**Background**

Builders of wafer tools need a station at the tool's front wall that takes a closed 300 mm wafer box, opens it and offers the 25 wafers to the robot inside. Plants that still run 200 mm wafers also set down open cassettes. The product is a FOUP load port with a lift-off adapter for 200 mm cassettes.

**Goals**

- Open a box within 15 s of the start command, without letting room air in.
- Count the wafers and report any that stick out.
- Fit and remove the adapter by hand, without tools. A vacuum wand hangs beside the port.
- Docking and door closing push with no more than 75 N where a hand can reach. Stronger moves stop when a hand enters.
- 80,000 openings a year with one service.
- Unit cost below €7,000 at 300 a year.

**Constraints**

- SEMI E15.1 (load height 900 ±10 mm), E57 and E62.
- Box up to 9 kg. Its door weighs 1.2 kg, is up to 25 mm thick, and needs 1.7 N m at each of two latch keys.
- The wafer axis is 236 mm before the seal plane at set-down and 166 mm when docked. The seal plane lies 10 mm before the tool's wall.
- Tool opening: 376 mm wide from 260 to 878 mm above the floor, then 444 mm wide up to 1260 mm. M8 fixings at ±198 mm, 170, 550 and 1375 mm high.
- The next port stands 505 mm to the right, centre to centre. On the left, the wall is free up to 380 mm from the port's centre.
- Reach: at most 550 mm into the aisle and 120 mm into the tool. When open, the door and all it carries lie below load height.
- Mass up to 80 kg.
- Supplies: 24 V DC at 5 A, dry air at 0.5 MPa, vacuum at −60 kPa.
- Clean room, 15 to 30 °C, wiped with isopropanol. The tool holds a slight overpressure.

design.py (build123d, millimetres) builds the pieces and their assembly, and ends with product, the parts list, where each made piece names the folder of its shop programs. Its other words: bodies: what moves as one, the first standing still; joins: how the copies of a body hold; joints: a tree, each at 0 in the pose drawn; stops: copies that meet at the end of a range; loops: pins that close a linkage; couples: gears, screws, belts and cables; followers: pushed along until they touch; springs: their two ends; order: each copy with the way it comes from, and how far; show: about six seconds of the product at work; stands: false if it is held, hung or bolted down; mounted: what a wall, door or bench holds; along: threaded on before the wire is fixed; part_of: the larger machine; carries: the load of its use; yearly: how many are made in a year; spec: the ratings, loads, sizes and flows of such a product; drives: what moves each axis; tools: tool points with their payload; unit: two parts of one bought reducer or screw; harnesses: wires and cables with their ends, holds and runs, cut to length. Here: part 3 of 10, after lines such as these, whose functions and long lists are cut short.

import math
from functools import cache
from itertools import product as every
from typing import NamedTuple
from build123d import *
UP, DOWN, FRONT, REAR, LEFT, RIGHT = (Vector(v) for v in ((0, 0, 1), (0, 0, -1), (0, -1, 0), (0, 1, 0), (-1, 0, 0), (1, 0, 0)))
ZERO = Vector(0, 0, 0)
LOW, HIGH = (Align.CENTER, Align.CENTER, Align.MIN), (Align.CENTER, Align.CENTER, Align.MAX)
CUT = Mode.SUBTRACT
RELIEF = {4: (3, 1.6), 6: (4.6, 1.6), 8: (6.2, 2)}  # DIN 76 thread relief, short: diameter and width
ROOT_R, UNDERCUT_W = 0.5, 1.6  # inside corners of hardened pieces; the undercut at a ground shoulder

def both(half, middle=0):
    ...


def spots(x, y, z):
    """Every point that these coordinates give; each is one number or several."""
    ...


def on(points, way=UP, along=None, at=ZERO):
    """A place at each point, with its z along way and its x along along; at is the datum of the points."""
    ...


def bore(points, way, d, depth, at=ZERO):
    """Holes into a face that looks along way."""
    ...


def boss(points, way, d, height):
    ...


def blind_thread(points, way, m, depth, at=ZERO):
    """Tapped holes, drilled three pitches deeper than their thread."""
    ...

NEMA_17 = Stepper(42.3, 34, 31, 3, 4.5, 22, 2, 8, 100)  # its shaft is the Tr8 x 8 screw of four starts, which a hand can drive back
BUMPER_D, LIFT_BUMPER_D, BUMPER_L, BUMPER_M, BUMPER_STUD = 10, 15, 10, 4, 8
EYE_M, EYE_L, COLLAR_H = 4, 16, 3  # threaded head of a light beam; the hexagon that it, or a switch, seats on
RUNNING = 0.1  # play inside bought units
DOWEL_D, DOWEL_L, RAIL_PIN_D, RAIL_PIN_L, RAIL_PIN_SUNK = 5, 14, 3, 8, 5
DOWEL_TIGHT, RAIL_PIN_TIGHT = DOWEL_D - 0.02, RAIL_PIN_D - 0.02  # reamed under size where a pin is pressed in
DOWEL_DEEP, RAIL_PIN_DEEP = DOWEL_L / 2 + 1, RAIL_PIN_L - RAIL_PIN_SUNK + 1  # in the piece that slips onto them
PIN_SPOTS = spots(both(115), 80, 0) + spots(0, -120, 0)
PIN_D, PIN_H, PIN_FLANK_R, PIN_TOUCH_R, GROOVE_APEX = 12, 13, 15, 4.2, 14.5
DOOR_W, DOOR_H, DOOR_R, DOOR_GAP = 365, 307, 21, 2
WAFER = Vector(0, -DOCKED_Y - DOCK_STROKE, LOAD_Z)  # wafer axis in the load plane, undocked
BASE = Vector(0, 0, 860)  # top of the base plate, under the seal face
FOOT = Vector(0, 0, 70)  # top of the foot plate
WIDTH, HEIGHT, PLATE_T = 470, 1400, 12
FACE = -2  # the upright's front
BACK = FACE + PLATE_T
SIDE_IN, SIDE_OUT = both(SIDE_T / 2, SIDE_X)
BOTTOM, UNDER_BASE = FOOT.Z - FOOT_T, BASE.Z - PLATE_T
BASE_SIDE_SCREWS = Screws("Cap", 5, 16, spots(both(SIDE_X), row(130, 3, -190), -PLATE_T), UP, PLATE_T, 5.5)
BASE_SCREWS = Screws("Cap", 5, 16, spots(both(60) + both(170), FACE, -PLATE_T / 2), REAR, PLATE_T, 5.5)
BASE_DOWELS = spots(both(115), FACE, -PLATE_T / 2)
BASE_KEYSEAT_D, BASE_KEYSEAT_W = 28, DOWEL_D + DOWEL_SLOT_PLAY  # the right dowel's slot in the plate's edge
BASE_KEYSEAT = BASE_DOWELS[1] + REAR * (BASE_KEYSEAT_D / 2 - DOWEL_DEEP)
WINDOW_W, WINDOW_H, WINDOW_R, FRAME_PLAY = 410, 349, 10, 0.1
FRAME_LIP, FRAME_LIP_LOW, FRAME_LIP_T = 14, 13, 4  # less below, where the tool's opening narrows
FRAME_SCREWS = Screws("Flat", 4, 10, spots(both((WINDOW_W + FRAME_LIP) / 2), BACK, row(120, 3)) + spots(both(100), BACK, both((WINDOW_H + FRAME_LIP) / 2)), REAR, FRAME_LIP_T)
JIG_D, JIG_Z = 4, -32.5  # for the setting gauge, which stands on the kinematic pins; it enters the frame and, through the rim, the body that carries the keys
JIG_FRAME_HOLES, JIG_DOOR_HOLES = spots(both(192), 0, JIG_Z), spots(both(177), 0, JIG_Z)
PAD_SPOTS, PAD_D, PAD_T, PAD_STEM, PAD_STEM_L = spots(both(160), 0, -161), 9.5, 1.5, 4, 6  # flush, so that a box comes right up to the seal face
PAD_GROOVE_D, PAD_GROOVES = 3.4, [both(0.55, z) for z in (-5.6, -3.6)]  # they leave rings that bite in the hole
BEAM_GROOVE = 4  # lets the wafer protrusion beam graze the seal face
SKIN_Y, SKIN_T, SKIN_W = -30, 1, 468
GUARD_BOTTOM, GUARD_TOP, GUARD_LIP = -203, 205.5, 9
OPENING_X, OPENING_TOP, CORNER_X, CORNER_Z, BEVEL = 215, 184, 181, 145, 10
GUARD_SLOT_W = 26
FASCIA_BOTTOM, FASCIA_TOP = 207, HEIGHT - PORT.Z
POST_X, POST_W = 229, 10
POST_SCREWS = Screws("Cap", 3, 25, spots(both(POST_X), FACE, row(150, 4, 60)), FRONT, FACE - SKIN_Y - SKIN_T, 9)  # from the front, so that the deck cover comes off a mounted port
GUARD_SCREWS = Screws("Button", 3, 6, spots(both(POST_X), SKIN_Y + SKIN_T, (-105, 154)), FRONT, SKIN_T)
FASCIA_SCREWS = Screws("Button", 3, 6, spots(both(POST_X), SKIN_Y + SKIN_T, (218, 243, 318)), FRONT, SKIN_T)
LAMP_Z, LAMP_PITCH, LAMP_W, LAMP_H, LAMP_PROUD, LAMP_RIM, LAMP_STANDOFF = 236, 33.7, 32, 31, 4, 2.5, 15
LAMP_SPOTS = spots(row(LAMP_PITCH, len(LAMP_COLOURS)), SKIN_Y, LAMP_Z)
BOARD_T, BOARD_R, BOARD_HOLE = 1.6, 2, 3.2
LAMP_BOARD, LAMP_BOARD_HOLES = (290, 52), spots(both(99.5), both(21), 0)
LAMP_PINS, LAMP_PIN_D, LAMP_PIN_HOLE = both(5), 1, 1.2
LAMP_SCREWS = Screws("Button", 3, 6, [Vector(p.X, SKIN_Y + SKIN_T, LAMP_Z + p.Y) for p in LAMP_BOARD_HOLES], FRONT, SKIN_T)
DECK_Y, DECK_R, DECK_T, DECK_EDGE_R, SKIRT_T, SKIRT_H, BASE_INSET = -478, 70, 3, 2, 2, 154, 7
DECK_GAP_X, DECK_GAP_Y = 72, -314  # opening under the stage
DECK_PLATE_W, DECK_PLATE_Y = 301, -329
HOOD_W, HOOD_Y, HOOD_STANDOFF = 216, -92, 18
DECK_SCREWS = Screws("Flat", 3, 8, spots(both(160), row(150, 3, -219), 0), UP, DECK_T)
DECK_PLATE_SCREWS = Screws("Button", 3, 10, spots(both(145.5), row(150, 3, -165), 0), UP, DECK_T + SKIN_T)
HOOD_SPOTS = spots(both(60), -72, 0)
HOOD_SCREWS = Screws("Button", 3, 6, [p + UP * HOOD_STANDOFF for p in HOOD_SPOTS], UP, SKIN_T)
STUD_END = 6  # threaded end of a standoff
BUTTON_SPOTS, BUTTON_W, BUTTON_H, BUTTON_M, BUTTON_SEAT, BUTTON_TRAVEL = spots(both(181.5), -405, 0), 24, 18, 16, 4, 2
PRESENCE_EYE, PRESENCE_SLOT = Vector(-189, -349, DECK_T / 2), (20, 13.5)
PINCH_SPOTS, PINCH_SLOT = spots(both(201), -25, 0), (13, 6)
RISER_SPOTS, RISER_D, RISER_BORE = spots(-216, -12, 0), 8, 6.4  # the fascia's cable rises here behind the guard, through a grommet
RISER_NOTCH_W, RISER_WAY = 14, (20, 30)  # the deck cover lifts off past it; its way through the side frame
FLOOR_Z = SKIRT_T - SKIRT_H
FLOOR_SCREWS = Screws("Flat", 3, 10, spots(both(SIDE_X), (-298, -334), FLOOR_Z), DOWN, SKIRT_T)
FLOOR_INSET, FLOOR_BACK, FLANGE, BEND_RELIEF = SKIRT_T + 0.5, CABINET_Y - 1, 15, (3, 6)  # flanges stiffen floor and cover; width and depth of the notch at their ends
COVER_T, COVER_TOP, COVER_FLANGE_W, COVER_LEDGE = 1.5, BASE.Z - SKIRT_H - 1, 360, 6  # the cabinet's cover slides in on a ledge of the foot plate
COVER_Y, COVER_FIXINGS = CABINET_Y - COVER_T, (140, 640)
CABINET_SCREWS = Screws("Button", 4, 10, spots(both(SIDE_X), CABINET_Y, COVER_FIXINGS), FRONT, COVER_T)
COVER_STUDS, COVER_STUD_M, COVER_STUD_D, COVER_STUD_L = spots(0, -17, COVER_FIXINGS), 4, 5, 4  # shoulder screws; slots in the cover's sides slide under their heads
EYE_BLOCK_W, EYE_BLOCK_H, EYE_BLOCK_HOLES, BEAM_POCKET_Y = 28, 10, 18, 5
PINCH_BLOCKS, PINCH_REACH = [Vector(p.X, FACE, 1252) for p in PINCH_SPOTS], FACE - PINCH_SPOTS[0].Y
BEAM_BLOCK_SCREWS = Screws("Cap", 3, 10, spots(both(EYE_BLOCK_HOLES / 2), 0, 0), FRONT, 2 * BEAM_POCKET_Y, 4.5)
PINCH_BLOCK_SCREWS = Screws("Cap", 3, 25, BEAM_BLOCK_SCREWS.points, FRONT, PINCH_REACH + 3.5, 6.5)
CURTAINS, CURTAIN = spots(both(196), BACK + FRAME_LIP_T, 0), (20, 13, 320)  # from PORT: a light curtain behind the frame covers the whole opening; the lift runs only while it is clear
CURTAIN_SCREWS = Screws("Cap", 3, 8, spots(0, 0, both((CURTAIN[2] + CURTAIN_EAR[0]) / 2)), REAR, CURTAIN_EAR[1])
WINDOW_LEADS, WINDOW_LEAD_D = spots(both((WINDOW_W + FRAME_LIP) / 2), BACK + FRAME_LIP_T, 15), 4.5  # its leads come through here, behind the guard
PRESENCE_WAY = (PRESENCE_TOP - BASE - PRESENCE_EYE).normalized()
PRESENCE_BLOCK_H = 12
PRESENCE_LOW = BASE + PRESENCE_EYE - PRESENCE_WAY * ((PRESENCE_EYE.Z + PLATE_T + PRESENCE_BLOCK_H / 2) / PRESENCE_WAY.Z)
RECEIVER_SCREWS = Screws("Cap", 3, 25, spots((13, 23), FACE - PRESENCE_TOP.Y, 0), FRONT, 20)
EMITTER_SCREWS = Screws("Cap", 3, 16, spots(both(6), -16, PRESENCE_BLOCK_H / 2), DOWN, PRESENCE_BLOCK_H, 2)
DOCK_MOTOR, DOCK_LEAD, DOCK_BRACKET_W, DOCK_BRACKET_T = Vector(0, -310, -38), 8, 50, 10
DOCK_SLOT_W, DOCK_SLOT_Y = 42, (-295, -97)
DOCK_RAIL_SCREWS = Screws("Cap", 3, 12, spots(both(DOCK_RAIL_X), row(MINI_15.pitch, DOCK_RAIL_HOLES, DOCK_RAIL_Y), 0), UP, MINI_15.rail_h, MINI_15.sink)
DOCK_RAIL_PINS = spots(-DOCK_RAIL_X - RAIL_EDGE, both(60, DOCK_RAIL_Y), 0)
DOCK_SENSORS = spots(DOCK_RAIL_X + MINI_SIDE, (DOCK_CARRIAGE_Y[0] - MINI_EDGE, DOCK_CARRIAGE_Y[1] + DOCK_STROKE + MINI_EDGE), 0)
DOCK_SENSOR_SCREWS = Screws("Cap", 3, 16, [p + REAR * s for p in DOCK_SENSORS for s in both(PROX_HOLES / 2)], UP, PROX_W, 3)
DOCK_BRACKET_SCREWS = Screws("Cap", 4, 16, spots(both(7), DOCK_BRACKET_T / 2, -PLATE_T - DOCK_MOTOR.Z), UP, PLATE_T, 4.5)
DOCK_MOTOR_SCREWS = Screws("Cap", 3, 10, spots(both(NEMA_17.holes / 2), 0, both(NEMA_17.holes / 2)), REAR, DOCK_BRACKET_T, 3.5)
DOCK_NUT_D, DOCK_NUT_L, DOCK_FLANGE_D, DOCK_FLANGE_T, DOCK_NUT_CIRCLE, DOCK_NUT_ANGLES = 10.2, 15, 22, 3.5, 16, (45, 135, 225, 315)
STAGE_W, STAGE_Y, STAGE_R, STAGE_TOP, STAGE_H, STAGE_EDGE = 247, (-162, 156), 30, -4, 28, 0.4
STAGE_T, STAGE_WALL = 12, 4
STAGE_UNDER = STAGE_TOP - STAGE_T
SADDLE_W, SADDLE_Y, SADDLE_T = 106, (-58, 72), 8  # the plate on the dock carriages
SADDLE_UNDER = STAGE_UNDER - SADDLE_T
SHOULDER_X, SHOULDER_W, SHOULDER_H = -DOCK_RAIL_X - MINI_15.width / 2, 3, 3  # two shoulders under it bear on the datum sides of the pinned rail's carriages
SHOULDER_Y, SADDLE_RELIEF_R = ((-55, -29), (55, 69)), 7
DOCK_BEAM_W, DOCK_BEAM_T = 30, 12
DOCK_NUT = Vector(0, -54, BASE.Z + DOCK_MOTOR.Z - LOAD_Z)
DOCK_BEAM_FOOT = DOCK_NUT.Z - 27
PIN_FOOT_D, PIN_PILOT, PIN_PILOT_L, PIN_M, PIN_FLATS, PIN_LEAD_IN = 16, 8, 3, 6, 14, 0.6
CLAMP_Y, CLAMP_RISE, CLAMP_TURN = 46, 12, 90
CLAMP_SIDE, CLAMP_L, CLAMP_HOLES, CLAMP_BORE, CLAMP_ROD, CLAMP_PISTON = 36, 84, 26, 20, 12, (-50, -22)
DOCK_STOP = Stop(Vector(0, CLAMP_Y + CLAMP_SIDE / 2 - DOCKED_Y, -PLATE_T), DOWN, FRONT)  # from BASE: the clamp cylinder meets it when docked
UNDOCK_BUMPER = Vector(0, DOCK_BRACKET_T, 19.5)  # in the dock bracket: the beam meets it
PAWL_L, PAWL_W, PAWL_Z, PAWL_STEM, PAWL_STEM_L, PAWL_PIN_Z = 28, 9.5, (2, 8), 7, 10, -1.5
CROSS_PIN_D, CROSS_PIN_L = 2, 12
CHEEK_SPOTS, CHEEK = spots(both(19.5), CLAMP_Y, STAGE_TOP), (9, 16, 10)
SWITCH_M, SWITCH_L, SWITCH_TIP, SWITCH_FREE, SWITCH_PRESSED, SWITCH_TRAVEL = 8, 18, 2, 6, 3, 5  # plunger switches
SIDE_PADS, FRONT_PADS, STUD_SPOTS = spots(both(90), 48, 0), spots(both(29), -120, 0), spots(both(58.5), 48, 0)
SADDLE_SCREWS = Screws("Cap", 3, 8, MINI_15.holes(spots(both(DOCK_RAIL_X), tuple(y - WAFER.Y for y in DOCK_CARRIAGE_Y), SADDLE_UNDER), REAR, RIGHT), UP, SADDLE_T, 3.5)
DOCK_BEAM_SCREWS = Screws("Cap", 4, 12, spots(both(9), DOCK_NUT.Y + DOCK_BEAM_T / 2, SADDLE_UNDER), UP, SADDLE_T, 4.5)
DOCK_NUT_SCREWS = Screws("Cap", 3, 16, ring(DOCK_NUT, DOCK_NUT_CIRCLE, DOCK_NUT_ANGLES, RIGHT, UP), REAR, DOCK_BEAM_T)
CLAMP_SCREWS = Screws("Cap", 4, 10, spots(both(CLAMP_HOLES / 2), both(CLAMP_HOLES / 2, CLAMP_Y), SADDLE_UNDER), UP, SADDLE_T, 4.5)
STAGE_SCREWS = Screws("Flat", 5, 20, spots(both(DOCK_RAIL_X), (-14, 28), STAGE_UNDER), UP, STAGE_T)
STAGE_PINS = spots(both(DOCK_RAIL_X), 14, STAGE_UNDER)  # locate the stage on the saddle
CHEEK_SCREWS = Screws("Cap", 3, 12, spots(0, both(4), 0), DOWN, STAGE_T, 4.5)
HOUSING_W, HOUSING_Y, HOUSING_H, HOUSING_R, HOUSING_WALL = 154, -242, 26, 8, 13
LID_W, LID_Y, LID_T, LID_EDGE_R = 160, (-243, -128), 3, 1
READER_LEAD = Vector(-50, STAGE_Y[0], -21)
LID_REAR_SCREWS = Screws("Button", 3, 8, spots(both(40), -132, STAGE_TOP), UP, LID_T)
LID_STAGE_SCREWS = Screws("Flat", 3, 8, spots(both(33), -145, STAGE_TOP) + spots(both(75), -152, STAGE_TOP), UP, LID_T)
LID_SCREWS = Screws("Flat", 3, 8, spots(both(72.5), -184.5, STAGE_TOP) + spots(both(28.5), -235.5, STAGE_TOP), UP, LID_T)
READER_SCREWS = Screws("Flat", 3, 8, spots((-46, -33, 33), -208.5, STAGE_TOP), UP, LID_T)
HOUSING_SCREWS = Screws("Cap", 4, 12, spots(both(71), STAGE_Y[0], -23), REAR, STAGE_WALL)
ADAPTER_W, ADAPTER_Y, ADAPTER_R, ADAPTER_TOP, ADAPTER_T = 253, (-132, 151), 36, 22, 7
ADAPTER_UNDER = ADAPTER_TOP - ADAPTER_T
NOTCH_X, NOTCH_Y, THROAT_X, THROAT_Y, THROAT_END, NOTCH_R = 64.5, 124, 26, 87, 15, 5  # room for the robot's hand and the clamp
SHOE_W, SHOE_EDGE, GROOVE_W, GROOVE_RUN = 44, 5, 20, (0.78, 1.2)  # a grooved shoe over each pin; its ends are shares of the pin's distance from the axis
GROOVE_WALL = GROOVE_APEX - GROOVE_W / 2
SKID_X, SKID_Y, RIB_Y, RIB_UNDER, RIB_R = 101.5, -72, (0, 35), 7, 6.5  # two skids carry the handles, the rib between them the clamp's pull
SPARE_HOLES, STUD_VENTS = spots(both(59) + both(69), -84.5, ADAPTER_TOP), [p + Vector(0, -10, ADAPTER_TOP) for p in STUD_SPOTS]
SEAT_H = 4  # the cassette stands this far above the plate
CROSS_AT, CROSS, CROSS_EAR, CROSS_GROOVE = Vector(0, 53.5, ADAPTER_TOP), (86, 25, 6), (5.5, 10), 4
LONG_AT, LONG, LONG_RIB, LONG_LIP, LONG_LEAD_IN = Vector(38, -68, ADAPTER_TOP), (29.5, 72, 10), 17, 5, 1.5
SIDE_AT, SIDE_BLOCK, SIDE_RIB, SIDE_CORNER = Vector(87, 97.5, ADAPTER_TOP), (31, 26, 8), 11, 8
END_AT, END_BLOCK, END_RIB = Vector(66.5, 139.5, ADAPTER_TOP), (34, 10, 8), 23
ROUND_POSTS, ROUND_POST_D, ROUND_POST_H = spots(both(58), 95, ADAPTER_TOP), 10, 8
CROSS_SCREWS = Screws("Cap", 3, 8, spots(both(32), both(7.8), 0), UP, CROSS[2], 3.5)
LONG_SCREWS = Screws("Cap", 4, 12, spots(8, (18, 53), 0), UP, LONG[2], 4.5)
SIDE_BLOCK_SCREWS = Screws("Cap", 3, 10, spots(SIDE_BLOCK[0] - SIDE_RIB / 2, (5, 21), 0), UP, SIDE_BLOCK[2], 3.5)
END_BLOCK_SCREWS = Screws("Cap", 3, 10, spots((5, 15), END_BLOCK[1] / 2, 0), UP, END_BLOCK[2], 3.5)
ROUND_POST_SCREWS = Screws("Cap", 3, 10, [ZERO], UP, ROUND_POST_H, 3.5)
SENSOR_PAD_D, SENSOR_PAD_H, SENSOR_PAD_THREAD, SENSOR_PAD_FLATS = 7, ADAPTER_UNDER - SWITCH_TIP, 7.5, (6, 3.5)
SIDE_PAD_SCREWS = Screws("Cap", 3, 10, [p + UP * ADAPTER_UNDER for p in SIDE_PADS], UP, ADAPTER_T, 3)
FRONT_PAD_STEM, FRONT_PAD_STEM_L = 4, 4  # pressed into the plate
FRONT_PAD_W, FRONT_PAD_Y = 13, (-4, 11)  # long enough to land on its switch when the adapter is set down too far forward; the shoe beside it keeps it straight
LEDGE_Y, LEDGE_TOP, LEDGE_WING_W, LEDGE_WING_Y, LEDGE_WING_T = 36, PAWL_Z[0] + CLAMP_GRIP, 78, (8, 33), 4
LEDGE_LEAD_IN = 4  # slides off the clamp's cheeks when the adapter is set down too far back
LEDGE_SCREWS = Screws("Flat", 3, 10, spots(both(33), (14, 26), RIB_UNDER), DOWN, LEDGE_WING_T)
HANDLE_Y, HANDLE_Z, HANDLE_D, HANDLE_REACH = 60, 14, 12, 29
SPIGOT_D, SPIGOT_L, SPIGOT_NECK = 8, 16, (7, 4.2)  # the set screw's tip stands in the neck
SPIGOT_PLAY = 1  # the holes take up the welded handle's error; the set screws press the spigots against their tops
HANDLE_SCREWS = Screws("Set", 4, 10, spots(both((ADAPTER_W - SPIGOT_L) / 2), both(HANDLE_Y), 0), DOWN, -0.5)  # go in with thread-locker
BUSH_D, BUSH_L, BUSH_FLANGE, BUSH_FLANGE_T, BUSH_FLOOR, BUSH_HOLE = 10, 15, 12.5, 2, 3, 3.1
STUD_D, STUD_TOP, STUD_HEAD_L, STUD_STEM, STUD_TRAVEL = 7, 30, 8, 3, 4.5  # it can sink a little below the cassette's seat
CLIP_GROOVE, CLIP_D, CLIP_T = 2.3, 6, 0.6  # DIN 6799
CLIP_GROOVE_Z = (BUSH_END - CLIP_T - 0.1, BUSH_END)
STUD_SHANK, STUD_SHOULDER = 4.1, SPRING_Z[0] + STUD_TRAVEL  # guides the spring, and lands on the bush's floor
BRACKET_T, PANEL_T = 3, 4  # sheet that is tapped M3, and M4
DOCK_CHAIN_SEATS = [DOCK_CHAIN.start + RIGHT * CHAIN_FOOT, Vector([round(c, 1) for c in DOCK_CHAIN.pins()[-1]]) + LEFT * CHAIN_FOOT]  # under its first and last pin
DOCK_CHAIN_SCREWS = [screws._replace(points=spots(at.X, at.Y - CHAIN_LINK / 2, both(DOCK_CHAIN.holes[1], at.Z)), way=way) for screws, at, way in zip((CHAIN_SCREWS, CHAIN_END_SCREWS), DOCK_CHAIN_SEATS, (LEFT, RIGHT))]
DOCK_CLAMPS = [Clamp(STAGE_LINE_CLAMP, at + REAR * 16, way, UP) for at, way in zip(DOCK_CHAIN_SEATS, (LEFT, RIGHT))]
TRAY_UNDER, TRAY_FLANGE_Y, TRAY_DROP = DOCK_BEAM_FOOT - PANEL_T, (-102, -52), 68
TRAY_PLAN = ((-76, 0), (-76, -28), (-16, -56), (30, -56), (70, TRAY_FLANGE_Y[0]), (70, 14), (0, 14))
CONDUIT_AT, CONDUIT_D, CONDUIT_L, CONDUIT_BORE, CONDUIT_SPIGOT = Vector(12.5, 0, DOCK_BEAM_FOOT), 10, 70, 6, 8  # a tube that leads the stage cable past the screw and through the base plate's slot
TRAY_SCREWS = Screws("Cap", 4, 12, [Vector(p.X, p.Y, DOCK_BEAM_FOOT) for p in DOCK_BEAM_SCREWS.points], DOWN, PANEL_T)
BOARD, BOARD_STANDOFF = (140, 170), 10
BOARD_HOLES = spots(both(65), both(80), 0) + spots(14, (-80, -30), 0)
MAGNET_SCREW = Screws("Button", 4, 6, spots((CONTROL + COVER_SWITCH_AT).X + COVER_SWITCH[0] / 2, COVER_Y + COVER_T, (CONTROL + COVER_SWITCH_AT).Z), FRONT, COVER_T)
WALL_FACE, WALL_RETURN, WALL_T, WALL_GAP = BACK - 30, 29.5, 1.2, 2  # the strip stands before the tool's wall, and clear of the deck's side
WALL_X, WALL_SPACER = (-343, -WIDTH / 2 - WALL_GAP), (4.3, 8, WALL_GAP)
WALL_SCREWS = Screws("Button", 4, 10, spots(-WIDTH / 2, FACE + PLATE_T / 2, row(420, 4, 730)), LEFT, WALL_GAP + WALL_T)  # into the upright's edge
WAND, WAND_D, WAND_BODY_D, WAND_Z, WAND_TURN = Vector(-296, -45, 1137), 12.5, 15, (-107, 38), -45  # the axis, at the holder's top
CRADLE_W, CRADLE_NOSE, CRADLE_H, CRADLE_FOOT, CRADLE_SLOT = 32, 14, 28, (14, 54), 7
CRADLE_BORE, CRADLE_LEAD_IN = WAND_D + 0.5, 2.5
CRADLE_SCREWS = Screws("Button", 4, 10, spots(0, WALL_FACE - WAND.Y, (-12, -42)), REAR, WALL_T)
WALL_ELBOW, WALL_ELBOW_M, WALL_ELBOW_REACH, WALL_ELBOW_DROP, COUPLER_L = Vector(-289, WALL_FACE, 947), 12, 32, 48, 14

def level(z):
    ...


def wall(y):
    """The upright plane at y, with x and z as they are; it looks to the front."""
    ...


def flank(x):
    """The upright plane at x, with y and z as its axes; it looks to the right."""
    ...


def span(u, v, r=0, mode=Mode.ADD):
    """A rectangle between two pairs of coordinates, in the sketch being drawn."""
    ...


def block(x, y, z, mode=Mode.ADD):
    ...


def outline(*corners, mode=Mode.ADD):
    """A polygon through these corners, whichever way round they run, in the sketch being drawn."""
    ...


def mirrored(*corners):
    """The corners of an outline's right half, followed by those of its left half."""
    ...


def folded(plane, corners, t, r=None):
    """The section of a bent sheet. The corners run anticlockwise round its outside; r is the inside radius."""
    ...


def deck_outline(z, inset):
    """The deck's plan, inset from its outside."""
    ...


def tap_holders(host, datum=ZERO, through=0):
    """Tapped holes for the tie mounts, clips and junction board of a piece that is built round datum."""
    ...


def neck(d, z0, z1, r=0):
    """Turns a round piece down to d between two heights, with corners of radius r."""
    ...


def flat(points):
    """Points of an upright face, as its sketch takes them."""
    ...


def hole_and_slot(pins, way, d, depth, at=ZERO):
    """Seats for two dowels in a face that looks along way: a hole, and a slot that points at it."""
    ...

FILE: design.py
def make_base_plate():
    with BuildPart() as plate:
        extrude(deck_outline(0, BASE_INSET), amount=-PLATE_T)
        with BuildSketch():
            span(both(DOCK_SLOT_W / 2), DOCK_SLOT_Y, 5)
            span(both(5, DOCK_SENSORS[0].X), (DOCK_SENSORS[0].Y + 20, DOCK_SENSORS[1].Y - 20), 4)  # for the dock sensors' leads
            for x in both(105):  # windows save weight
                span(both(30, x), (-330, -45), 12)
            for x in both(187):
                span(both(17, x), (-315, -45), 12)
            span(both(135), (-445, -360), 12)
            span(both(13, PRESENCE_EYE.X - 3), both(15, PRESENCE_EYE.Y - 6), 5)
        extrude(amount=-PLATE_T, mode=CUT)
        with BuildSketch():
            with Locations(*BUTTON_SPOTS):
                RectangleRounded(BUTTON_W + 3, BUTTON_H + 3, 3.5)
        extrude(amount=-BUTTON_SEAT, mode=CUT)
        bore(BUTTON_SPOTS, UP, BUTTON_M + 0.5, PLATE_T)
        bore(PINCH_SPOTS, UP, EYE_M, PLATE_T)
        bore(RISER_SPOTS, UP, RISER_D, PLATE_T)
        bore(BASE_DOWELS[:1], REAR, DOWEL_D, DOWEL_DEEP)
        with Locations(BASE_KEYSEAT):
            Cylinder(BASE_KEYSEAT_D / 2, BASE_KEYSEAT_W, mode=CUT)
        bore(DOCK_RAIL_PINS, UP, RAIL_PIN_TIGHT, RAIL_PIN_SUNK + 0.5)
        tap_holders("Base plate", BASE, PLATE_T)
        blind_thread(HOOD_SPOTS, UP, HOOD_SCREWS.m, STUD_END + 1)
        BASE_SIDE_SCREWS.clear()
        DOCK_BRACKET_SCREWS.clear(DOCK_MOTOR)
        BASE_SCREWS.tap()
        EMITTER_SCREWS.tap(PRESENCE_LOW - BASE, through=PLATE_T)
        for screws in (DECK_SCREWS, DECK_PLATE_SCREWS, DOCK_RAIL_SCREWS, DOCK_STOP.screws, DOCK_SENSOR_SCREWS):
            screws.tap(through=PLATE_T)
    return plate.part


def make_window_frame():
    with BuildPart() as frame:
        with BuildSketch(wall(BACK)):
            RectangleRounded(WINDOW_W - 2 * FRAME_PLAY, WINDOW_H - 2 * FRAME_PLAY, WINDOW_R)
        extrude(amount=BACK)
        with BuildSketch(wall(BACK)):
            span(both(WINDOW_W / 2 + FRAME_LIP), (-WINDOW_H / 2 - FRAME_LIP_LOW, WINDOW_H / 2 + FRAME_LIP), WINDOW_R)
        extrude(amount=-FRAME_LIP_T)
        with BuildSketch(wall(0)):  # SEMI E62 frame opening
            RectangleRounded(DOOR_W + 2 * DOOR_GAP, DOOR_H + 2 * DOOR_GAP, DOOR_R + DOOR_GAP)
        extrude(amount=-BACK - FRAME_LIP_T, mode=CUT)
        Cylinder(BEAM_GROOVE / 2, WINDOW_H, mode=CUT)
        bore(JIG_FRAME_HOLES, FRONT, JIG_D, 6)
        bore(PAD_SPOTS, FRONT, PAD_D, PAD_T)
        bore(PAD_SPOTS, FRONT, PAD_STEM, PAD_T + PAD_STEM_L + 1)
        bore(WINDOW_LEADS, REAR, WINDOW_LEAD_D, FRAME_LIP_T)
        for at in CURTAINS:
            CURTAIN_SCREWS.tap(at)
        FRAME_SCREWS.clear()
    return frame.part


def make_frame_pad():
    with BuildPart() as pad:
        Cylinder(PAD_D / 2 - RUNNING, PAD_T, align=HIGH)
        Cylinder((PAD_STEM + 0.08) / 2, PAD_T + PAD_STEM_L, align=HIGH)
        chamfer(pad.edges().sort_by(Axis.Z)[0], 0.4)
        for heights in PAD_GROOVES:
            neck(PAD_GROOVE_D, *heights)
    return pad.part


def make_fascia_post():
    at = LEFT * POST_X
    with BuildPart() as post:
        block(both(POST_W / 2), (SKIN_Y + SKIN_T, FACE), (GUARD_BOTTOM, FASCIA_TOP - 2.5))
        with BuildSketch(flank(0)):  # the guard's lip passes here
            span(both(GUARD_LIP + 2, SKIN_Y), both(4, GUARD_TOP - 1), 3.5)
        extrude(amount=POST_W, both=True, mode=CUT)
        POST_SCREWS.clear(at)
        for screws in (GUARD_SCREWS, FASCIA_SCREWS):
            screws.tap(at)
    return post.part


def eye_block(screws, reach):
    """Holds a light beam's head upright, reach before the face that it is screwed to."""
    with BuildPart() as holder:
        block(both(EYE_BLOCK_W / 2), (-screws.grip, 0), both(EYE_BLOCK_H / 2))
        bore(spots(0, -reach, EYE_BLOCK_H / 2), UP, EYE_M, EYE_BLOCK_H)
        screws.clear()
    return holder.part


def make_beam_block():
    return eye_block(BEAM_BLOCK_SCREWS, BEAM_POCKET_Y)


def make_pinch_block():
    return eye_block(PINCH_BLOCK_SCREWS, PINCH_REACH)


def slanted_eye():
    """The presence beam's tapped hole through the origin, with a spot face at each end."""
    bore([PRESENCE_WAY * EYE_L], PRESENCE_WAY, EYE_M, 2 * EYE_L)
    for way in (PRESENCE_WAY, -PRESENCE_WAY):
        bore([way * (EYE_L + 5)], way, 6, EYE_L)


def make_emitter_block():
    with BuildPart() as holder:
        block(both(11), (-21, 13), both(PRESENCE_BLOCK_H / 2))
        slanted_eye()
        EMITTER_SCREWS.clear()
    return holder.part


def make_receiver_block():
    with BuildPart() as holder:
        block((-10, 28), both(RECEIVER_SCREWS.grip / 2), both(PRESENCE_BLOCK_H / 2))
        slanted_eye()
        RECEIVER_SCREWS.clear()
    return holder.part

# Skin


def make_window_guard():
    setback = 2 * SKIN_T * math.tan(math.radians(22.5))  # from a 45 degree bend's corner to its start
    side, top = OPENING_X + setback, OPENING_TOP + setback
    slope, brow_end, on_brow = BEVEL * math.sqrt(2), CORNER_X - 1.2, Plane((0, SKIN_Y, OPENING_TOP), x_dir=RIGHT, z_dir=(0, 1, 1))
    with BuildPart() as guard:
        jamb = [(OPENING_X - BEVEL, FACE - 0.5), (OPENING_X - BEVEL, SKIN_Y + BEVEL), (OPENING_X, SKIN_Y), (side + 1, SKIN_Y)]
        extrude(folded(level(GUARD_BOTTOM), jamb, SKIN_T), amount=CORNER_Z + BEVEL - GUARD_BOTTOM)
        with BuildSketch(Plane((OPENING_X, SKIN_Y, CORNER_Z), x_dir=(-1, 1, 0), z_dir=(1, 1, 0))):  # the jamb's top rises behind the corner
            outline((-4, -1.5), (1, -1.5), (slope - 1, BEVEL), (-4, BEVEL))
        extrude(amount=4, both=True, mode=CUT)
        brow = [(SKIN_Y, top + 1), (SKIN_Y, OPENING_TOP), (SKIN_Y + BEVEL, OPENING_TOP - BEVEL)]
        extrude(folded(flank(0), brow, SKIN_T), amount=CORNER_X + BEVEL)
        with BuildSketch(on_brow):  # and the brow's end runs out along it
            outline((brow_end, -4), (brow_end, 1), (CORNER_X + BEVEL + 1, slope), (CORNER_X + BEVEL + 1, -4))
        extrude(amount=4, both=True, mode=CUT)
        mirror(about=Plane.YZ)
        with BuildSketch(wall(SKIN_Y)):
            span(both(SKIN_W / 2), (GUARD_BOTTOM, GUARD_TOP - 3))
            outline(*mirrored((side, GUARD_BOTTOM), (side, CORNER_Z), (OPENING_X - 1, CORNER_Z), (CORNER_X, top)), mode=CUT)
            for s in (-1, 1):  # bend reliefs
                span((s * side, s * (side + 0.6)), (CORNER_Z - 1.5, CORNER_Z), mode=CUT)
                span((s * brow_end, s * CORNER_X), (top, top + 0.6), mode=CUT)
        extrude(amount=-SKIN_T)
        lip = [(SKIN_Y + GUARD_LIP, GUARD_TOP), (SKIN_Y, GUARD_TOP), (SKIN_Y, GUARD_TOP - 4)]
        extrude(folded(flank(0), lip, SKIN_T), amount=SKIN_W / 2, both=True)
        with BuildSketch(on_brow):  # the presence beam comes in here
            span(both(GUARD_SLOT_W / 2), (4, slope + 1))
        extrude(amount=2, both=True, mode=CUT)
        GUARD_SCREWS.clear()
    return guard.part


def make_fascia():
    with BuildPart() as fascia:
        extrude(folded(flank(0), [(FACE - 0.5, FASCIA_TOP), (SKIN_Y, FASCIA_TOP), (SKIN_Y, FASCIA_BOTTOM)], SKIN_T), amount=SKIN_W / 2, both=True)
        with BuildSketch(wall(SKIN_Y)):
            with Locations(*flat(LAMP_SPOTS)):
                Rectangle(LAMP_W - 2 * LAMP_RIM + 0.3, LAMP_H - 2 * LAMP_RIM + 0.3)
        extrude(amount=-SKIN_T, mode=CUT)
        FASCIA_SCREWS.clear()
        LAMP_SCREWS.clear()
    return fascia.part


def circuit_board(size, holes, pins=()):
    with BuildPart() as board:
        with BuildSketch():
            RectangleRounded(*size, BOARD_R)
            with Locations(*holes):
                Circle(BOARD_HOLE / 2, mode=CUT)
        extrude(amount=BOARD_T)
        if pins:
            bore(spots(pins, 0, BOARD_T), UP, LAMP_PIN_HOLE, BOARD_T)
    return board.part


def make_lamp_board():
    return circuit_board(LAMP_BOARD, LAMP_BOARD_HOLES, tuple(p.X + s for p in LAMP_SPOTS for s in LAMP_PINS))


def make_controller_board():
    return circuit_board(BOARD, BOARD_HOLES)


def make_deck_top():
    with BuildPart() as top:
        extrude(deck_outline(0, 0), amount=DECK_T)
        fillet([e for e in top.edges().group_by(Axis.Z)[-1] if e.center().Y < FACE - 1], DECK_EDGE_R)
        with BuildSketch():
            span(both(DECK_GAP_X), (DECK_GAP_Y, 10), 5)
            with Locations(*BUTTON_SPOTS):
                Rectangle(BUTTON_W + 1, BUTTON_H + 1)
            with Locations((PRESENCE_EYE.X, PRESENCE_EYE.Y)):
                SlotOverall(*PRESENCE_SLOT, rotation=90)
            with Locations(*PINCH_SPOTS):
                SlotOverall(*PINCH_SLOT, rotation=90)
            for at in RISER_SPOTS:
                SlotCenterPoint((at.X, FACE), (at.X, at.Y), RISER_NOTCH_W)
        extrude(amount=DECK_T, mode=CUT)
        DECK_SCREWS.clear()
        DECK_PLATE_SCREWS.clear()
    return top.part


def make_deck_skirt():
    with BuildPart() as skirt:
        extrude(folded(level(0), mirrored((-WIDTH / 2, FACE), (-WIDTH / 2, DECK_Y)), SKIRT_T, DECK_R - SKIRT_T), amount=-SKIRT_H)
    return skirt.part


def make_deck_floor():
    side, front, under, (gap, deep) = WIDTH / 2 - FLOOR_INSET, DECK_Y + FLOOR_INSET, FLOOR_Z - SKIRT_T, BEND_RELIEF
    x, y = WIDTH / 2 - DECK_R - 2 * gap, DECK_Y + DECK_R + 2 * gap  # the flanges end short of the round corners
    with BuildPart() as floor:
        extrude(deck_outline(under, FLOOR_INSET), amount=SKIRT_T)
        with BuildSketch(level(under)):
            span(both(WIDTH / 2), (FLOOR_BACK, 10))
            span(both(x + gap), both(deep, front))
            for edge in both(side):
                span(both(deep, edge), (y - gap, 0))
        extrude(amount=SKIRT_T, mode=CUT)
        extrude(folded(flank(0), [(front, under + FLANGE), (front, under), (front + deep, under)], SKIRT_T), amount=x, both=True)
        flange = extrude(folded(wall(FLOOR_BACK), [(side - deep, under), (side, under), (side, under + FLANGE)], SKIRT_T), amount=FLOOR_BACK - y)
        mirror(flange, Plane.YZ)
        FLOOR_SCREWS.clear()
    return floor.part


def make_deck_plate():
    with BuildPart() as plate:
        with BuildSketch(level(DECK_T)):
            span(both(DECK_PLATE_W / 2), (DECK_PLATE_Y, FACE - 0.5))
            span(both(DECK_GAP_X), (DECK_GAP_Y, 10), 5, CUT)
        extrude(amount=SKIN_T)
        DECK_PLATE_SCREWS.clear()
    return plate.part


def make_slot_hood():
    with BuildPart() as hood:
        extrude(folded(wall(FACE - 1), mirrored((HOOD_W / 2, DECK_T + SKIN_T), (HOOD_W / 2, HOOD_STANDOFF + SKIN_T)), SKIN_T), amount=FACE - 1 - HOOD_Y)
        HOOD_SCREWS.clear()
    return hood.part


def make_cabinet_cover():
    x, (gap, deep) = SIDE_OUT + 2 * COVER_T, BEND_RELIEF
    with BuildPart() as cover:
        extrude(folded(level(FOOT.Z), mirrored((-x, FACE - 0.5), (-x, COVER_Y)), COVER_T), amount=COVER_TOP - FOOT.Z)
        block(both(COVER_FLANGE_W / 2 + gap), both(deep, COVER_Y), both(deep, COVER_TOP), CUT)
        extrude(folded(flank(0), [(COVER_Y + FLANGE, COVER_TOP), (COVER_Y, COVER_TOP), (COVER_Y, COVER_TOP - deep)], COVER_T), amount=COVER_FLANGE_W / 2, both=True)
        with BuildSketch(flank(0)):
            for stud in COVER_STUDS:
                SlotCenterPoint((FACE, stud.Z), (stud.Y - 1, stud.Z), COVER_STUD_D + 1)
        extrude(amount=x, both=True, mode=CUT)
        for screws in (CABINET_SCREWS, MAGNET_SCREW):
            screws.clear()
    return cover.part


def make_wall_panel():
    with BuildPart() as panel:
        extrude(folded(level(BOTTOM), [(WALL_X[0], WALL_FACE + WALL_RETURN), (WALL_X[0], WALL_FACE), (WALL_X[1], WALL_FACE), (WALL_X[1], WALL_FACE + WALL_RETURN)], WALL_T), amount=HEIGHT - BOTTOM)
        bore([WALL_ELBOW], FRONT, WALL_ELBOW_M + 0.5, WALL_T)
        WALL_SCREWS.clear()
        CRADLE_SCREWS.clear(WAND)
    return panel.part


def make_wand_holder():
    back = WALL_FACE - WAND.Y
    with BuildPart() as holder:
        with BuildSketch(flank(0)):
            outline((back, 0), (-CRADLE_NOSE, 0), (-CRADLE_NOSE, -CRADLE_H), (back - CRADLE_FOOT[0], -CRADLE_H), (back - CRADLE_FOOT[0], -CRADLE_FOOT[1]), (back, -CRADLE_FOOT[1]))
        extrude(amount=CRADLE_W / 2, both=True)
        with BuildSketch():  # the hose passes the slot, the wand drops into the bore
            Circle(CRADLE_BORE / 2)
            span(both(CRADLE_SLOT / 2), (-CRADLE_NOSE, 0))
        extrude(amount=-CRADLE_H, mode=CUT)
        Cone(CRADLE_BORE / 2, CRADLE_BORE / 2 + CRADLE_LEAD_IN, CRADLE_LEAD_IN, align=HIGH, mode=CUT)
        CRADLE_SCREWS.tap()
    return holder.part


# Dock drive and stage


def make_dock_bracket():
    with BuildPart() as bracket:
        with BuildSketch(wall(0)):
            span(both(DOCK_BRACKET_W / 2), (-DOCK_BRACKET_W / 2, -PLATE_T - DOCK_MOTOR.Z))
            Circle((NEMA_17.pilot + 0.1) / 2, mode=CUT)  # NEMA 17 pilot
        extrude(amount=-DOCK_BRACKET_T)
        DOCK_MOTOR_SCREWS.clear()
        DOCK_BRACKET_SCREWS.tap()
        bore([UNDOCK_BUMPER], REAR, BUMPER_M, DOCK_BRACKET_T)
    return bracket.part


def make_dock_beam():
    with BuildPart() as beam:
        with BuildSketch(wall(DOCK_NUT.Y)):
            span(both(DOCK_BEAM_W / 2), (DOCK_BEAM_FOOT, SADDLE_UNDER))
        extrude(amount=-DOCK_BEAM_T)
        bore([DOCK_NUT], FRONT, DOCK_NUT_D + 0.3, DOCK_BEAM_T)
        DOCK_NUT_SCREWS.clear()
        DOCK_BEAM_SCREWS.tap()
        TRAY_SCREWS.tap()
    return beam.part


def make_stage_bracket():
    side, root = DOCK_CHAIN_SEATS[1].X, max(x for x, _ in TRAY_PLAN)
    with BuildPart() as bracket:
        with BuildSketch(level(TRAY_UNDER)) as plan:
            outline(*TRAY_PLAN)
            fillet([v for v in plan.vertices() if v.Y > TRAY_FLANGE_Y[0] + 1], 5)
        extrude(amount=PANEL_T)
        flange = [(side, DOCK_BEAM_FOOT - TRAY_DROP), (side, DOCK_BEAM_FOOT), (root, DOCK_BEAM_FOOT)]
        extrude(folded(wall(TRAY_FLANGE_Y[1]), flange, PANEL_T, 1.25 * PANEL_T), amount=TRAY_FLANGE_Y[1] - TRAY_FLANGE_Y[0])
        bore([CONDUIT_AT], UP, CONDUIT_SPIGOT, PANEL_T)
        TRAY_SCREWS.clear()
        tap_holders("Stage bracket", WAFER, PANEL_T)
        for screws in (DOCK_CHAIN_SCREWS[1], DOCK_CLAMPS[1].screws):
            screws.tap(-WAFER, PANEL_T)
    return bracket.part


def make_cable_conduit():
    with BuildPart() as conduit:
        Cylinder(CONDUIT_D / 2, CONDUIT_L, align=LOW)
        Cylinder((CONDUIT_SPIGOT + 0.04) / 2, PANEL_T, align=HIGH)
        Hole(CONDUIT_BORE / 2)
        ends = conduit.edges().filter_by(GeomType.CIRCLE).group_by(Axis.Z)
        chamfer(ends[0] + ends[-1], 0.3)
    return conduit.part


def make_saddle():
    left = SHOULDER_X - SHOULDER_W
    with BuildPart() as saddle:
        with BuildSketch(level(SADDLE_UNDER)):
            span((left, SADDLE_W / 2), SADDLE_Y, 3)
            with Locations((0, CLAMP_Y)):
                Circle((CLAMP_ROD + 1) / 2, mode=CUT)
            with Locations((-SADDLE_W / 2 - SADDLE_RELIEF_R, STUD_SPOTS[0].Y)):  # passes the left stud's switch
                Circle(SADDLE_RELIEF_R, mode=CUT)
            span((-8, CONDUIT_AT.X + CONDUIT_D / 2), both(6), 4, CUT)  # the stage's cable comes up here
        extrude(amount=SADDLE_T)
        for y in SHOULDER_Y:
            block((left, SHOULDER_X), y, (SADDLE_UNDER - SHOULDER_H, SADDLE_UNDER))
        block((left, 0), both(4), (STAGE_UNDER - 5, STAGE_UNDER), CUT)  # cable channel
        for screws in (SADDLE_SCREWS, DOCK_BEAM_SCREWS, CLAMP_SCREWS):
            screws.clear()
        STAGE_SCREWS.tap(through=SADDLE_T)
        bore(STAGE_PINS, UP, RAIL_PIN_TIGHT, SADDLE_T)
    return saddle.part


def make_stage():
    top = UP * STAGE_TOP
    with BuildPart() as stage:
        with BuildSketch(level(STAGE_TOP)):
            span(both(STAGE_W / 2), STAGE_Y, STAGE_R)
        extrude(amount=-STAGE_H)
        chamfer(stage.edges().group_by(Axis.Z)[-1], STAGE_EDGE)
        with BuildSketch(level(STAGE_UNDER)):  # hollow underneath, and open at the back, where it runs over the hood
            span(both(STAGE_W / 2 - STAGE_WALL), (STAGE_Y[0] + STAGE_WALL, STAGE_Y[1] - STAGE_WALL), STAGE_R - STAGE_WALL)
            span(both(HOOD_W / 2 + 2), (0, STAGE_Y[1]))
        extrude(amount=-STAGE_H, mode=CUT)
        bore(PIN_SPOTS, UP, PIN_PILOT, PIN_PILOT_L + 0.5, top)
        bore(PIN_SPOTS, UP, PIN_M, STAGE_T, top)
        with Locations(*on(PIN_SPOTS, at=top)):  # clears the radius at each pin's root
            Cone(PIN_PILOT / 2, PIN_PILOT / 2 + PIN_LEAD_IN, PIN_LEAD_IN, align=HIGH, mode=CUT)
        hole_and_slot(STAGE_PINS, DOWN, RAIL_PIN_D, RAIL_PIN_DEEP)
        bore(SIDE_PADS + FRONT_PADS + STUD_SPOTS, UP, SWITCH_M, STAGE_T, top)
        bore(spots(0, CLAMP_Y, STAGE_TOP), UP, CLAMP_ROD + 1, STAGE_T)
        bore([READER_LEAD], FRONT, RISER_D, STAGE_WALL)
        STAGE_SCREWS.clear()
        HOUSING_SCREWS.clear()
        for at in CHEEK_SPOTS:
            CHEEK_SCREWS.clear(at)
        for screws in (LID_REAR_SCREWS, LID_STAGE_SCREWS):
            screws.tap()
        tap_holders("Stage", WAFER)
    return stage.part


def make_kinematic_pin():
    touch = (PIN_TOUCH_R, GROOVE_APEX - PIN_TOUCH_R)  # SEMI E57: the flank bears here on a 90 degree groove
    centre = [v - PIN_FLANK_R * math.sqrt(0.5) for v in touch]
    low = (PIN_D / 2, centre[1] + math.sqrt(PIN_FLANK_R**2 - (PIN_D / 2 - centre[0]) ** 2))
    tip = (centre[0] + math.sqrt(PIN_FLANK_R**2 - (PIN_H - centre[1]) ** 2), PIN_H)
    pilot, step, end = (PIN_PILOT - 0.02) / 2, STAGE_TOP - PIN_PILOT_L, STAGE_UNDER + 0.5
    with BuildPart() as pin:
        with BuildSketch(Plane.XZ) as half:
            with BuildLine():
                Polyline(tip, (0, PIN_H), (0, end), (PIN_M / 2 - 0.6, end), (PIN_M / 2, end + 0.6), (PIN_M / 2, step), (pilot, step), (pilot, STAGE_TOP),
                         (PIN_FOOT_D / 2, STAGE_TOP), (PIN_FOOT_D / 2, (PIN_D - PIN_FOOT_D) / 2), (PIN_D / 2, 0), low)
                ThreePointArc(low, touch, tip)
            make_face()
            fillet(half.vertices().sort_by_distance((pilot, STAGE_TOP))[0], ROOT_R)
        revolve(axis=Axis.Z)
        neck(RELIEF[PIN_M][0], step, step - RELIEF[PIN_M][1], ROOT_R)
        for s in (-1, 1):  # spanner flats
            block((s * PIN_FLATS / 2, s * PIN_FOOT_D), both(PIN_FOOT_D), (STAGE_TOP, 0), CUT)
    return pin.part


def make_clamp_pawl():
    with BuildPart() as pawl:
        with BuildSketch(wall(0)):
            outline(*mirrored((PAWL_L / 2, PAWL_Z[0]), (PAWL_L / 2, sum(PAWL_Z) / 2), (PAWL_W / 2, PAWL_Z[1])))
        extrude(amount=PAWL_W / 2, both=True)
        boss([UP * PAWL_Z[0]], DOWN, PAWL_STEM - 0.03, PAWL_STEM_L)
        bore(spots(0, -PAWL_STEM, PAWL_PIN_Z), FRONT, CROSS_PIN_D, 2 * PAWL_STEM)
    return pawl.part


def make_clamp_cheek():
    with BuildPart() as cheek:
        Box(*CHEEK, align=LOW)
        chamfer(cheek.edges().group_by(Axis.Z)[-1], STAGE_EDGE)
        CHEEK_SCREWS.tap()
    return cheek.part


def make_reader_housing():
    with BuildPart() as housing:
        with BuildSketch(level(STAGE_TOP)) as plan:
            span(both(HOUSING_W / 2), (HOUSING_Y, STAGE_Y[0]))
            fillet(plan.vertices().group_by(Axis.Y)[0], HOUSING_R)
        extrude(amount=-HOUSING_H)
        with BuildSketch(level(STAGE_TOP)):
            span(both(HOUSING_W / 2 - HOUSING_WALL), (HOUSING_Y + HOUSING_WALL, STAGE_Y[0] - STAGE_WALL), HOUSING_R)
        extrude(amount=LID_T - HOUSING_H, mode=CUT)
        bore([READER_LEAD], REAR, RISER_D, 2 * STAGE_WALL)
        LID_SCREWS.tap()
        HOUSING_SCREWS.tap()
    return housing.part


def make_reader_lid():
    with BuildPart() as lid:
        with BuildSketch(level(STAGE_TOP)) as plan:
            span(both(LID_W / 2), LID_Y)
            fillet(plan.vertices().group_by(Axis.Y)[0], HOUSING_R)
            fillet(plan.vertices().group_by(Axis.Y)[-1], HOUSING_R / 2)
        extrude(amount=LID_T)
        fillet(lid.edges().group_by(Axis.Z)[-1], LID_EDGE_R)
        for screws in (LID_REAR_SCREWS, LID_STAGE_SCREWS, LID_SCREWS, READER_SCREWS):
            screws.clear()
    return lid.part


# Cassette adapter


def left_of(screws, at):
    """The screws of a guide on the adapter's right, as its mirror image on the left has them."""
    return screws._replace(points=[Vector(-(at + p).X, (at + p).Y, (at + p).Z) for p in screws.points])


GUIDE_SCREWS = ((LONG_SCREWS, LONG_AT), (SIDE_BLOCK_SCREWS, SIDE_AT), (END_BLOCK_SCREWS, END_AT))


def make_adapter_plate():
    with BuildPart() as plate:
        with BuildSketch(level(ADAPTER_TOP)):
            span(both(ADAPTER_W / 2), ADAPTER_Y, ADAPTER_R)
        extrude(amount=-ADAPTER_T)
        with BuildSketch() as shoes:  # the rear two run on as the skids
            for pin in PIN_SPOTS:
                with Locations(*on([pin * GROOVE_RUN[0]], UP, pin)):
                    Rectangle(pin.length, SHOE_W, align=(Align.MIN, Align.CENTER))
            for s in (-1, 1):
                span((s * SKID_X, s * ADAPTER_W), (SKID_Y, PIN_SPOTS[0].Y))
            span(both(ADAPTER_W / 2), ADAPTER_Y, mode=Mode.INTERSECT)
            fillet([v for v in shoes.vertices() if math.isclose(abs(v.X), SKID_X)], RIB_R)
        extrude(amount=ADAPTER_UNDER)
        chamfer(plate.edges().group_by(Axis.Z)[0].filter_by(Axis.Y).group_by(Axis.Y)[0], SHOE_EDGE)
        with BuildSketch(level(RIB_UNDER)) as rib:
            add(shoes.sketch)
            span(both(ADAPTER_W / 2), RIB_Y)
            fillet([v for v in rib.vertices() if round(v.Y, 3) in RIB_Y], RIB_R)
        extrude(amount=ADAPTER_UNDER - RIB_UNDER)
        with BuildSketch() as notch:
            outline(*mirrored((THROAT_X, THROAT_END), (THROAT_X, THROAT_Y), (NOTCH_X, NOTCH_Y), (NOTCH_X, ADAPTER_Y[1] + 2 * NOTCH_R)))
            fillet(notch.vertices(), NOTCH_R)
        extrude(amount=ADAPTER_TOP, mode=CUT)
        chamfer(plate.edges().group_by(Axis.Z)[-1], STAGE_EDGE)
        for pin in PIN_SPOTS:  # SEMI E57 grooves, as under a box
            with BuildSketch(Plane(pin * GROOVE_RUN[0], x_dir=UP.cross(pin), z_dir=pin)):
                outline((-GROOVE_W / 2, 0), (GROOVE_W / 2, 0), (GROOVE_W / 2, GROOVE_WALL), (0, GROOVE_APEX), (-GROOVE_W / 2, GROOVE_WALL))
            extrude(amount=pin.length * (GROOVE_RUN[1] - GROOVE_RUN[0]), mode=CUT)
        for way in (LEFT, RIGHT):
            bore(spots(way.X * ADAPTER_W / 2, both(HANDLE_Y), HANDLE_Z - SPIGOT_PLAY / 2), way, SPIGOT_D + SPIGOT_PLAY, SPIGOT_L + 1)
        bore(STUD_SPOTS, UP, BUSH_D, ADAPTER_T, UP * ADAPTER_TOP)
        bore(FRONT_PADS, DOWN, FRONT_PAD_STEM, FRONT_PAD_STEM_L + 0.5, UP * ADAPTER_UNDER)
        bore(SPARE_HOLES, UP, 3, ADAPTER_T)
        bore(STUD_VENTS, UP, 2.5, ADAPTER_T)
        SIDE_PAD_SCREWS.clear()
        HANDLE_SCREWS.tap(through=HANDLE_Z)
        LEDGE_SCREWS.tap()
        CROSS_SCREWS.tap(CROSS_AT, ADAPTER_T)
        for at in ROUND_POSTS:
            ROUND_POST_SCREWS.tap(at, ADAPTER_T)
        for screws, at in GUIDE_SCREWS:  # blind only over the shoes
            blind_thread([at + p for p in screws.points] + left_of(screws, at).points, UP, screws.m, ADAPTER_T)
    return plate.part


def make_cross_guide():
    with BuildPart() as guide:
        Box(*CROSS, align=LOW)
        with GridLocations(CROSS[0] - CROSS_EAR[0], 1, 2, 1):
            Box(CROSS_EAR[0], CROSS[1], CROSS_EAR[1], align=LOW)
        with BuildSketch(flank(0)):  # the cassette's crossbar drops into this groove
            outline(*mirrored((CROSS_GROOVE / 2, SEAT_H), (CROSS_GROOVE / 2, CROSS[2]), (CROSS_GROOVE / 2 + CROSS_EAR[1] - CROSS[2], CROSS_EAR[1])))
        extrude(amount=CROSS[0], both=True, mode=CUT)
        CROSS_SCREWS.clear()
    return guide.part


def make_right_long_guide():
    with BuildPart() as guide:
        Box(*LONG, align=Align.MIN)
        with BuildSketch(level(SEAT_H)):  # seat for the cassette's runner
            span((LONG_RIB, 2 * LONG[0]), (LONG_LIP, 2 * LONG[1]), 3.5)
        extrude(amount=LONG[2], mode=CUT)
        chamfer([e for e in guide.edges().group_by(Axis.Z)[-1] if LONG_RIB - 0.1 < e.center().X < LONG[0] - 0.1 and e.center().Y > 0.1], LONG_LEAD_IN)
        LONG_SCREWS.clear()
    return guide.part

def make_right_side_block():
    with BuildPart() as guide:
        Box(*SIDE_BLOCK[:2], SEAT_H, align=Align.MIN)
        chamfer(guide.edges().filter_by(Axis.Z).group_by(Axis.X)[0].sort_by(Axis.Y)[-1], SIDE_CORNER)
        block((SIDE_BLOCK[0] - SIDE_RIB, SIDE_BLOCK[0]), (0, SIDE_BLOCK[1]), (0, SIDE_BLOCK[2]))
        SIDE_BLOCK_SCREWS.clear()
    return guide.part


def make_right_end_block():
    with BuildPart() as guide:
        Box(*END_BLOCK[:2], SEAT_H, align=Align.MIN)
        Box(END_RIB, *END_BLOCK[1:], align=Align.MIN)
        END_BLOCK_SCREWS.clear()
    return guide.part


def make_left_long_guide():
    return mirror(make_right_long_guide(), Plane.YZ)


def make_left_side_block():
    return mirror(make_right_side_block(), Plane.YZ)


def make_left_end_block():
    return mirror(make_right_end_block(), Plane.YZ)


def make_round_post():
    with BuildPart() as post:
        Cylinder(ROUND_POST_D / 2, ROUND_POST_H, align=LOW)
        chamfer(post.edges().sort_by(Axis.Z)[-1], 0.5)
        ROUND_POST_SCREWS.clear()
    return post.part


def make_sensor_pad():
    with BuildPart() as pad:
        Cylinder(SENSOR_PAD_D / 2, SENSOR_PAD_H, align=HIGH)
        chamfer(pad.edges().sort_by(Axis.Z)[0], STAGE_EDGE)
        for s in (-1, 1):  # spanner flats
            block((s * SENSOR_PAD_FLATS[0] / 2, s * SENSOR_PAD_D), both(SENSOR_PAD_D), (-SENSOR_PAD_H, SENSOR_PAD_FLATS[1] - SENSOR_PAD_H), CUT)
        blind_thread([ZERO], UP, SIDE_PAD_SCREWS.m, SENSOR_PAD_THREAD)
    return pad.part


def make_front_pad():
    with BuildPart() as pad:
        with BuildSketch():
            span(both(FRONT_PAD_W / 2), FRONT_PAD_Y, 2)
        extrude(amount=-SENSOR_PAD_H)
        Cylinder((FRONT_PAD_STEM + 0.03) / 2, FRONT_PAD_STEM_L, align=LOW)
        chamfer([edge for k in (0, -1) for edge in pad.edges().group_by(Axis.Z)[k]], STAGE_EDGE)
    return pad.part


def make_clamp_ledge():
    under = RIB_UNDER - LEDGE_WING_T
    with BuildPart() as ledge:
        block(both(LEDGE_WING_W / 2), LEDGE_WING_Y, (under, RIB_UNDER))
        with BuildSketch(level(under)) as plan:
            span(both(THROAT_X - 0.3), (THROAT_END + 0.3, LEDGE_Y))
            fillet(plan.vertices().group_by(Axis.Y)[0], NOTCH_R)
        extrude(amount=LEDGE_TOP - under)
        split(bisect_by=Plane((0, LEDGE_Y - LEDGE_LEAD_IN, under), z_dir=UP + FRONT))
        LEDGE_SCREWS.clear()
    return ledge.part


def make_handle_post():
    with BuildPart() as post:
        Cylinder(HANDLE_D / 2, HANDLE_REACH + HANDLE_D, align=LOW)
        Cylinder(SPIGOT_D / 2, SPIGOT_L, align=HIGH)
        chamfer(post.edges().sort_by(Axis.Z)[0], 0.5)
        neck(SPIGOT_NECK[0], *both(SPIGOT_NECK[1] / 2, -SPIGOT_L / 2))
        split(bisect_by=Plane(UP * HANDLE_REACH, z_dir=UP + RIGHT), keep=Keep.BOTTOM)  # mitre
    return post.part


def make_handle_bar():
    with BuildPart() as bar:
        Cylinder(HANDLE_D / 2, 2 * (HANDLE_Y + HANDLE_D))
        for end in (UP, DOWN):  # mitres, welded and polished flush
            split(bisect_by=Plane(end * HANDLE_Y, z_dir=end + LEFT), keep=Keep.BOTTOM)
    return bar.part


def make_stud_bush():
    with BuildPart() as bush:
        Cylinder(BUSH_FLANGE / 2, BUSH_FLANGE_T, align=LOW)
        Cylinder((BUSH_D + 0.04) / 2, BUSH_L, align=HIGH)
        chamfer([bush.edges().sort_by(Axis.Z)[k] for k in (0, -1)], 0.5)
        bore([UP * BUSH_FLANGE_T], UP, STUD_D, BUSH_FLANGE_T + BUSH_L - BUSH_FLOOR)
        Hole(BUSH_HOLE / 2)
    return bush.part


def make_cassette_stud():
    with BuildPart() as stud:
        boss([UP * STUD_TOP], DOWN, STUD_D - 0.06, STUD_HEAD_L)
        boss([UP * STUD_TOP], DOWN, STUD_SHANK, STUD_TOP - STUD_SHOULDER)
        boss([UP * STUD_TOP], DOWN, STUD_STEM, STUD_TOP - SWITCH_TIP)
        fillet(stud.edges().sort_by(Axis.Z)[-1], 1)
        neck(CLIP_GROOVE, *CLIP_GROOVE_Z)  # DIN 6799
    return stud.part
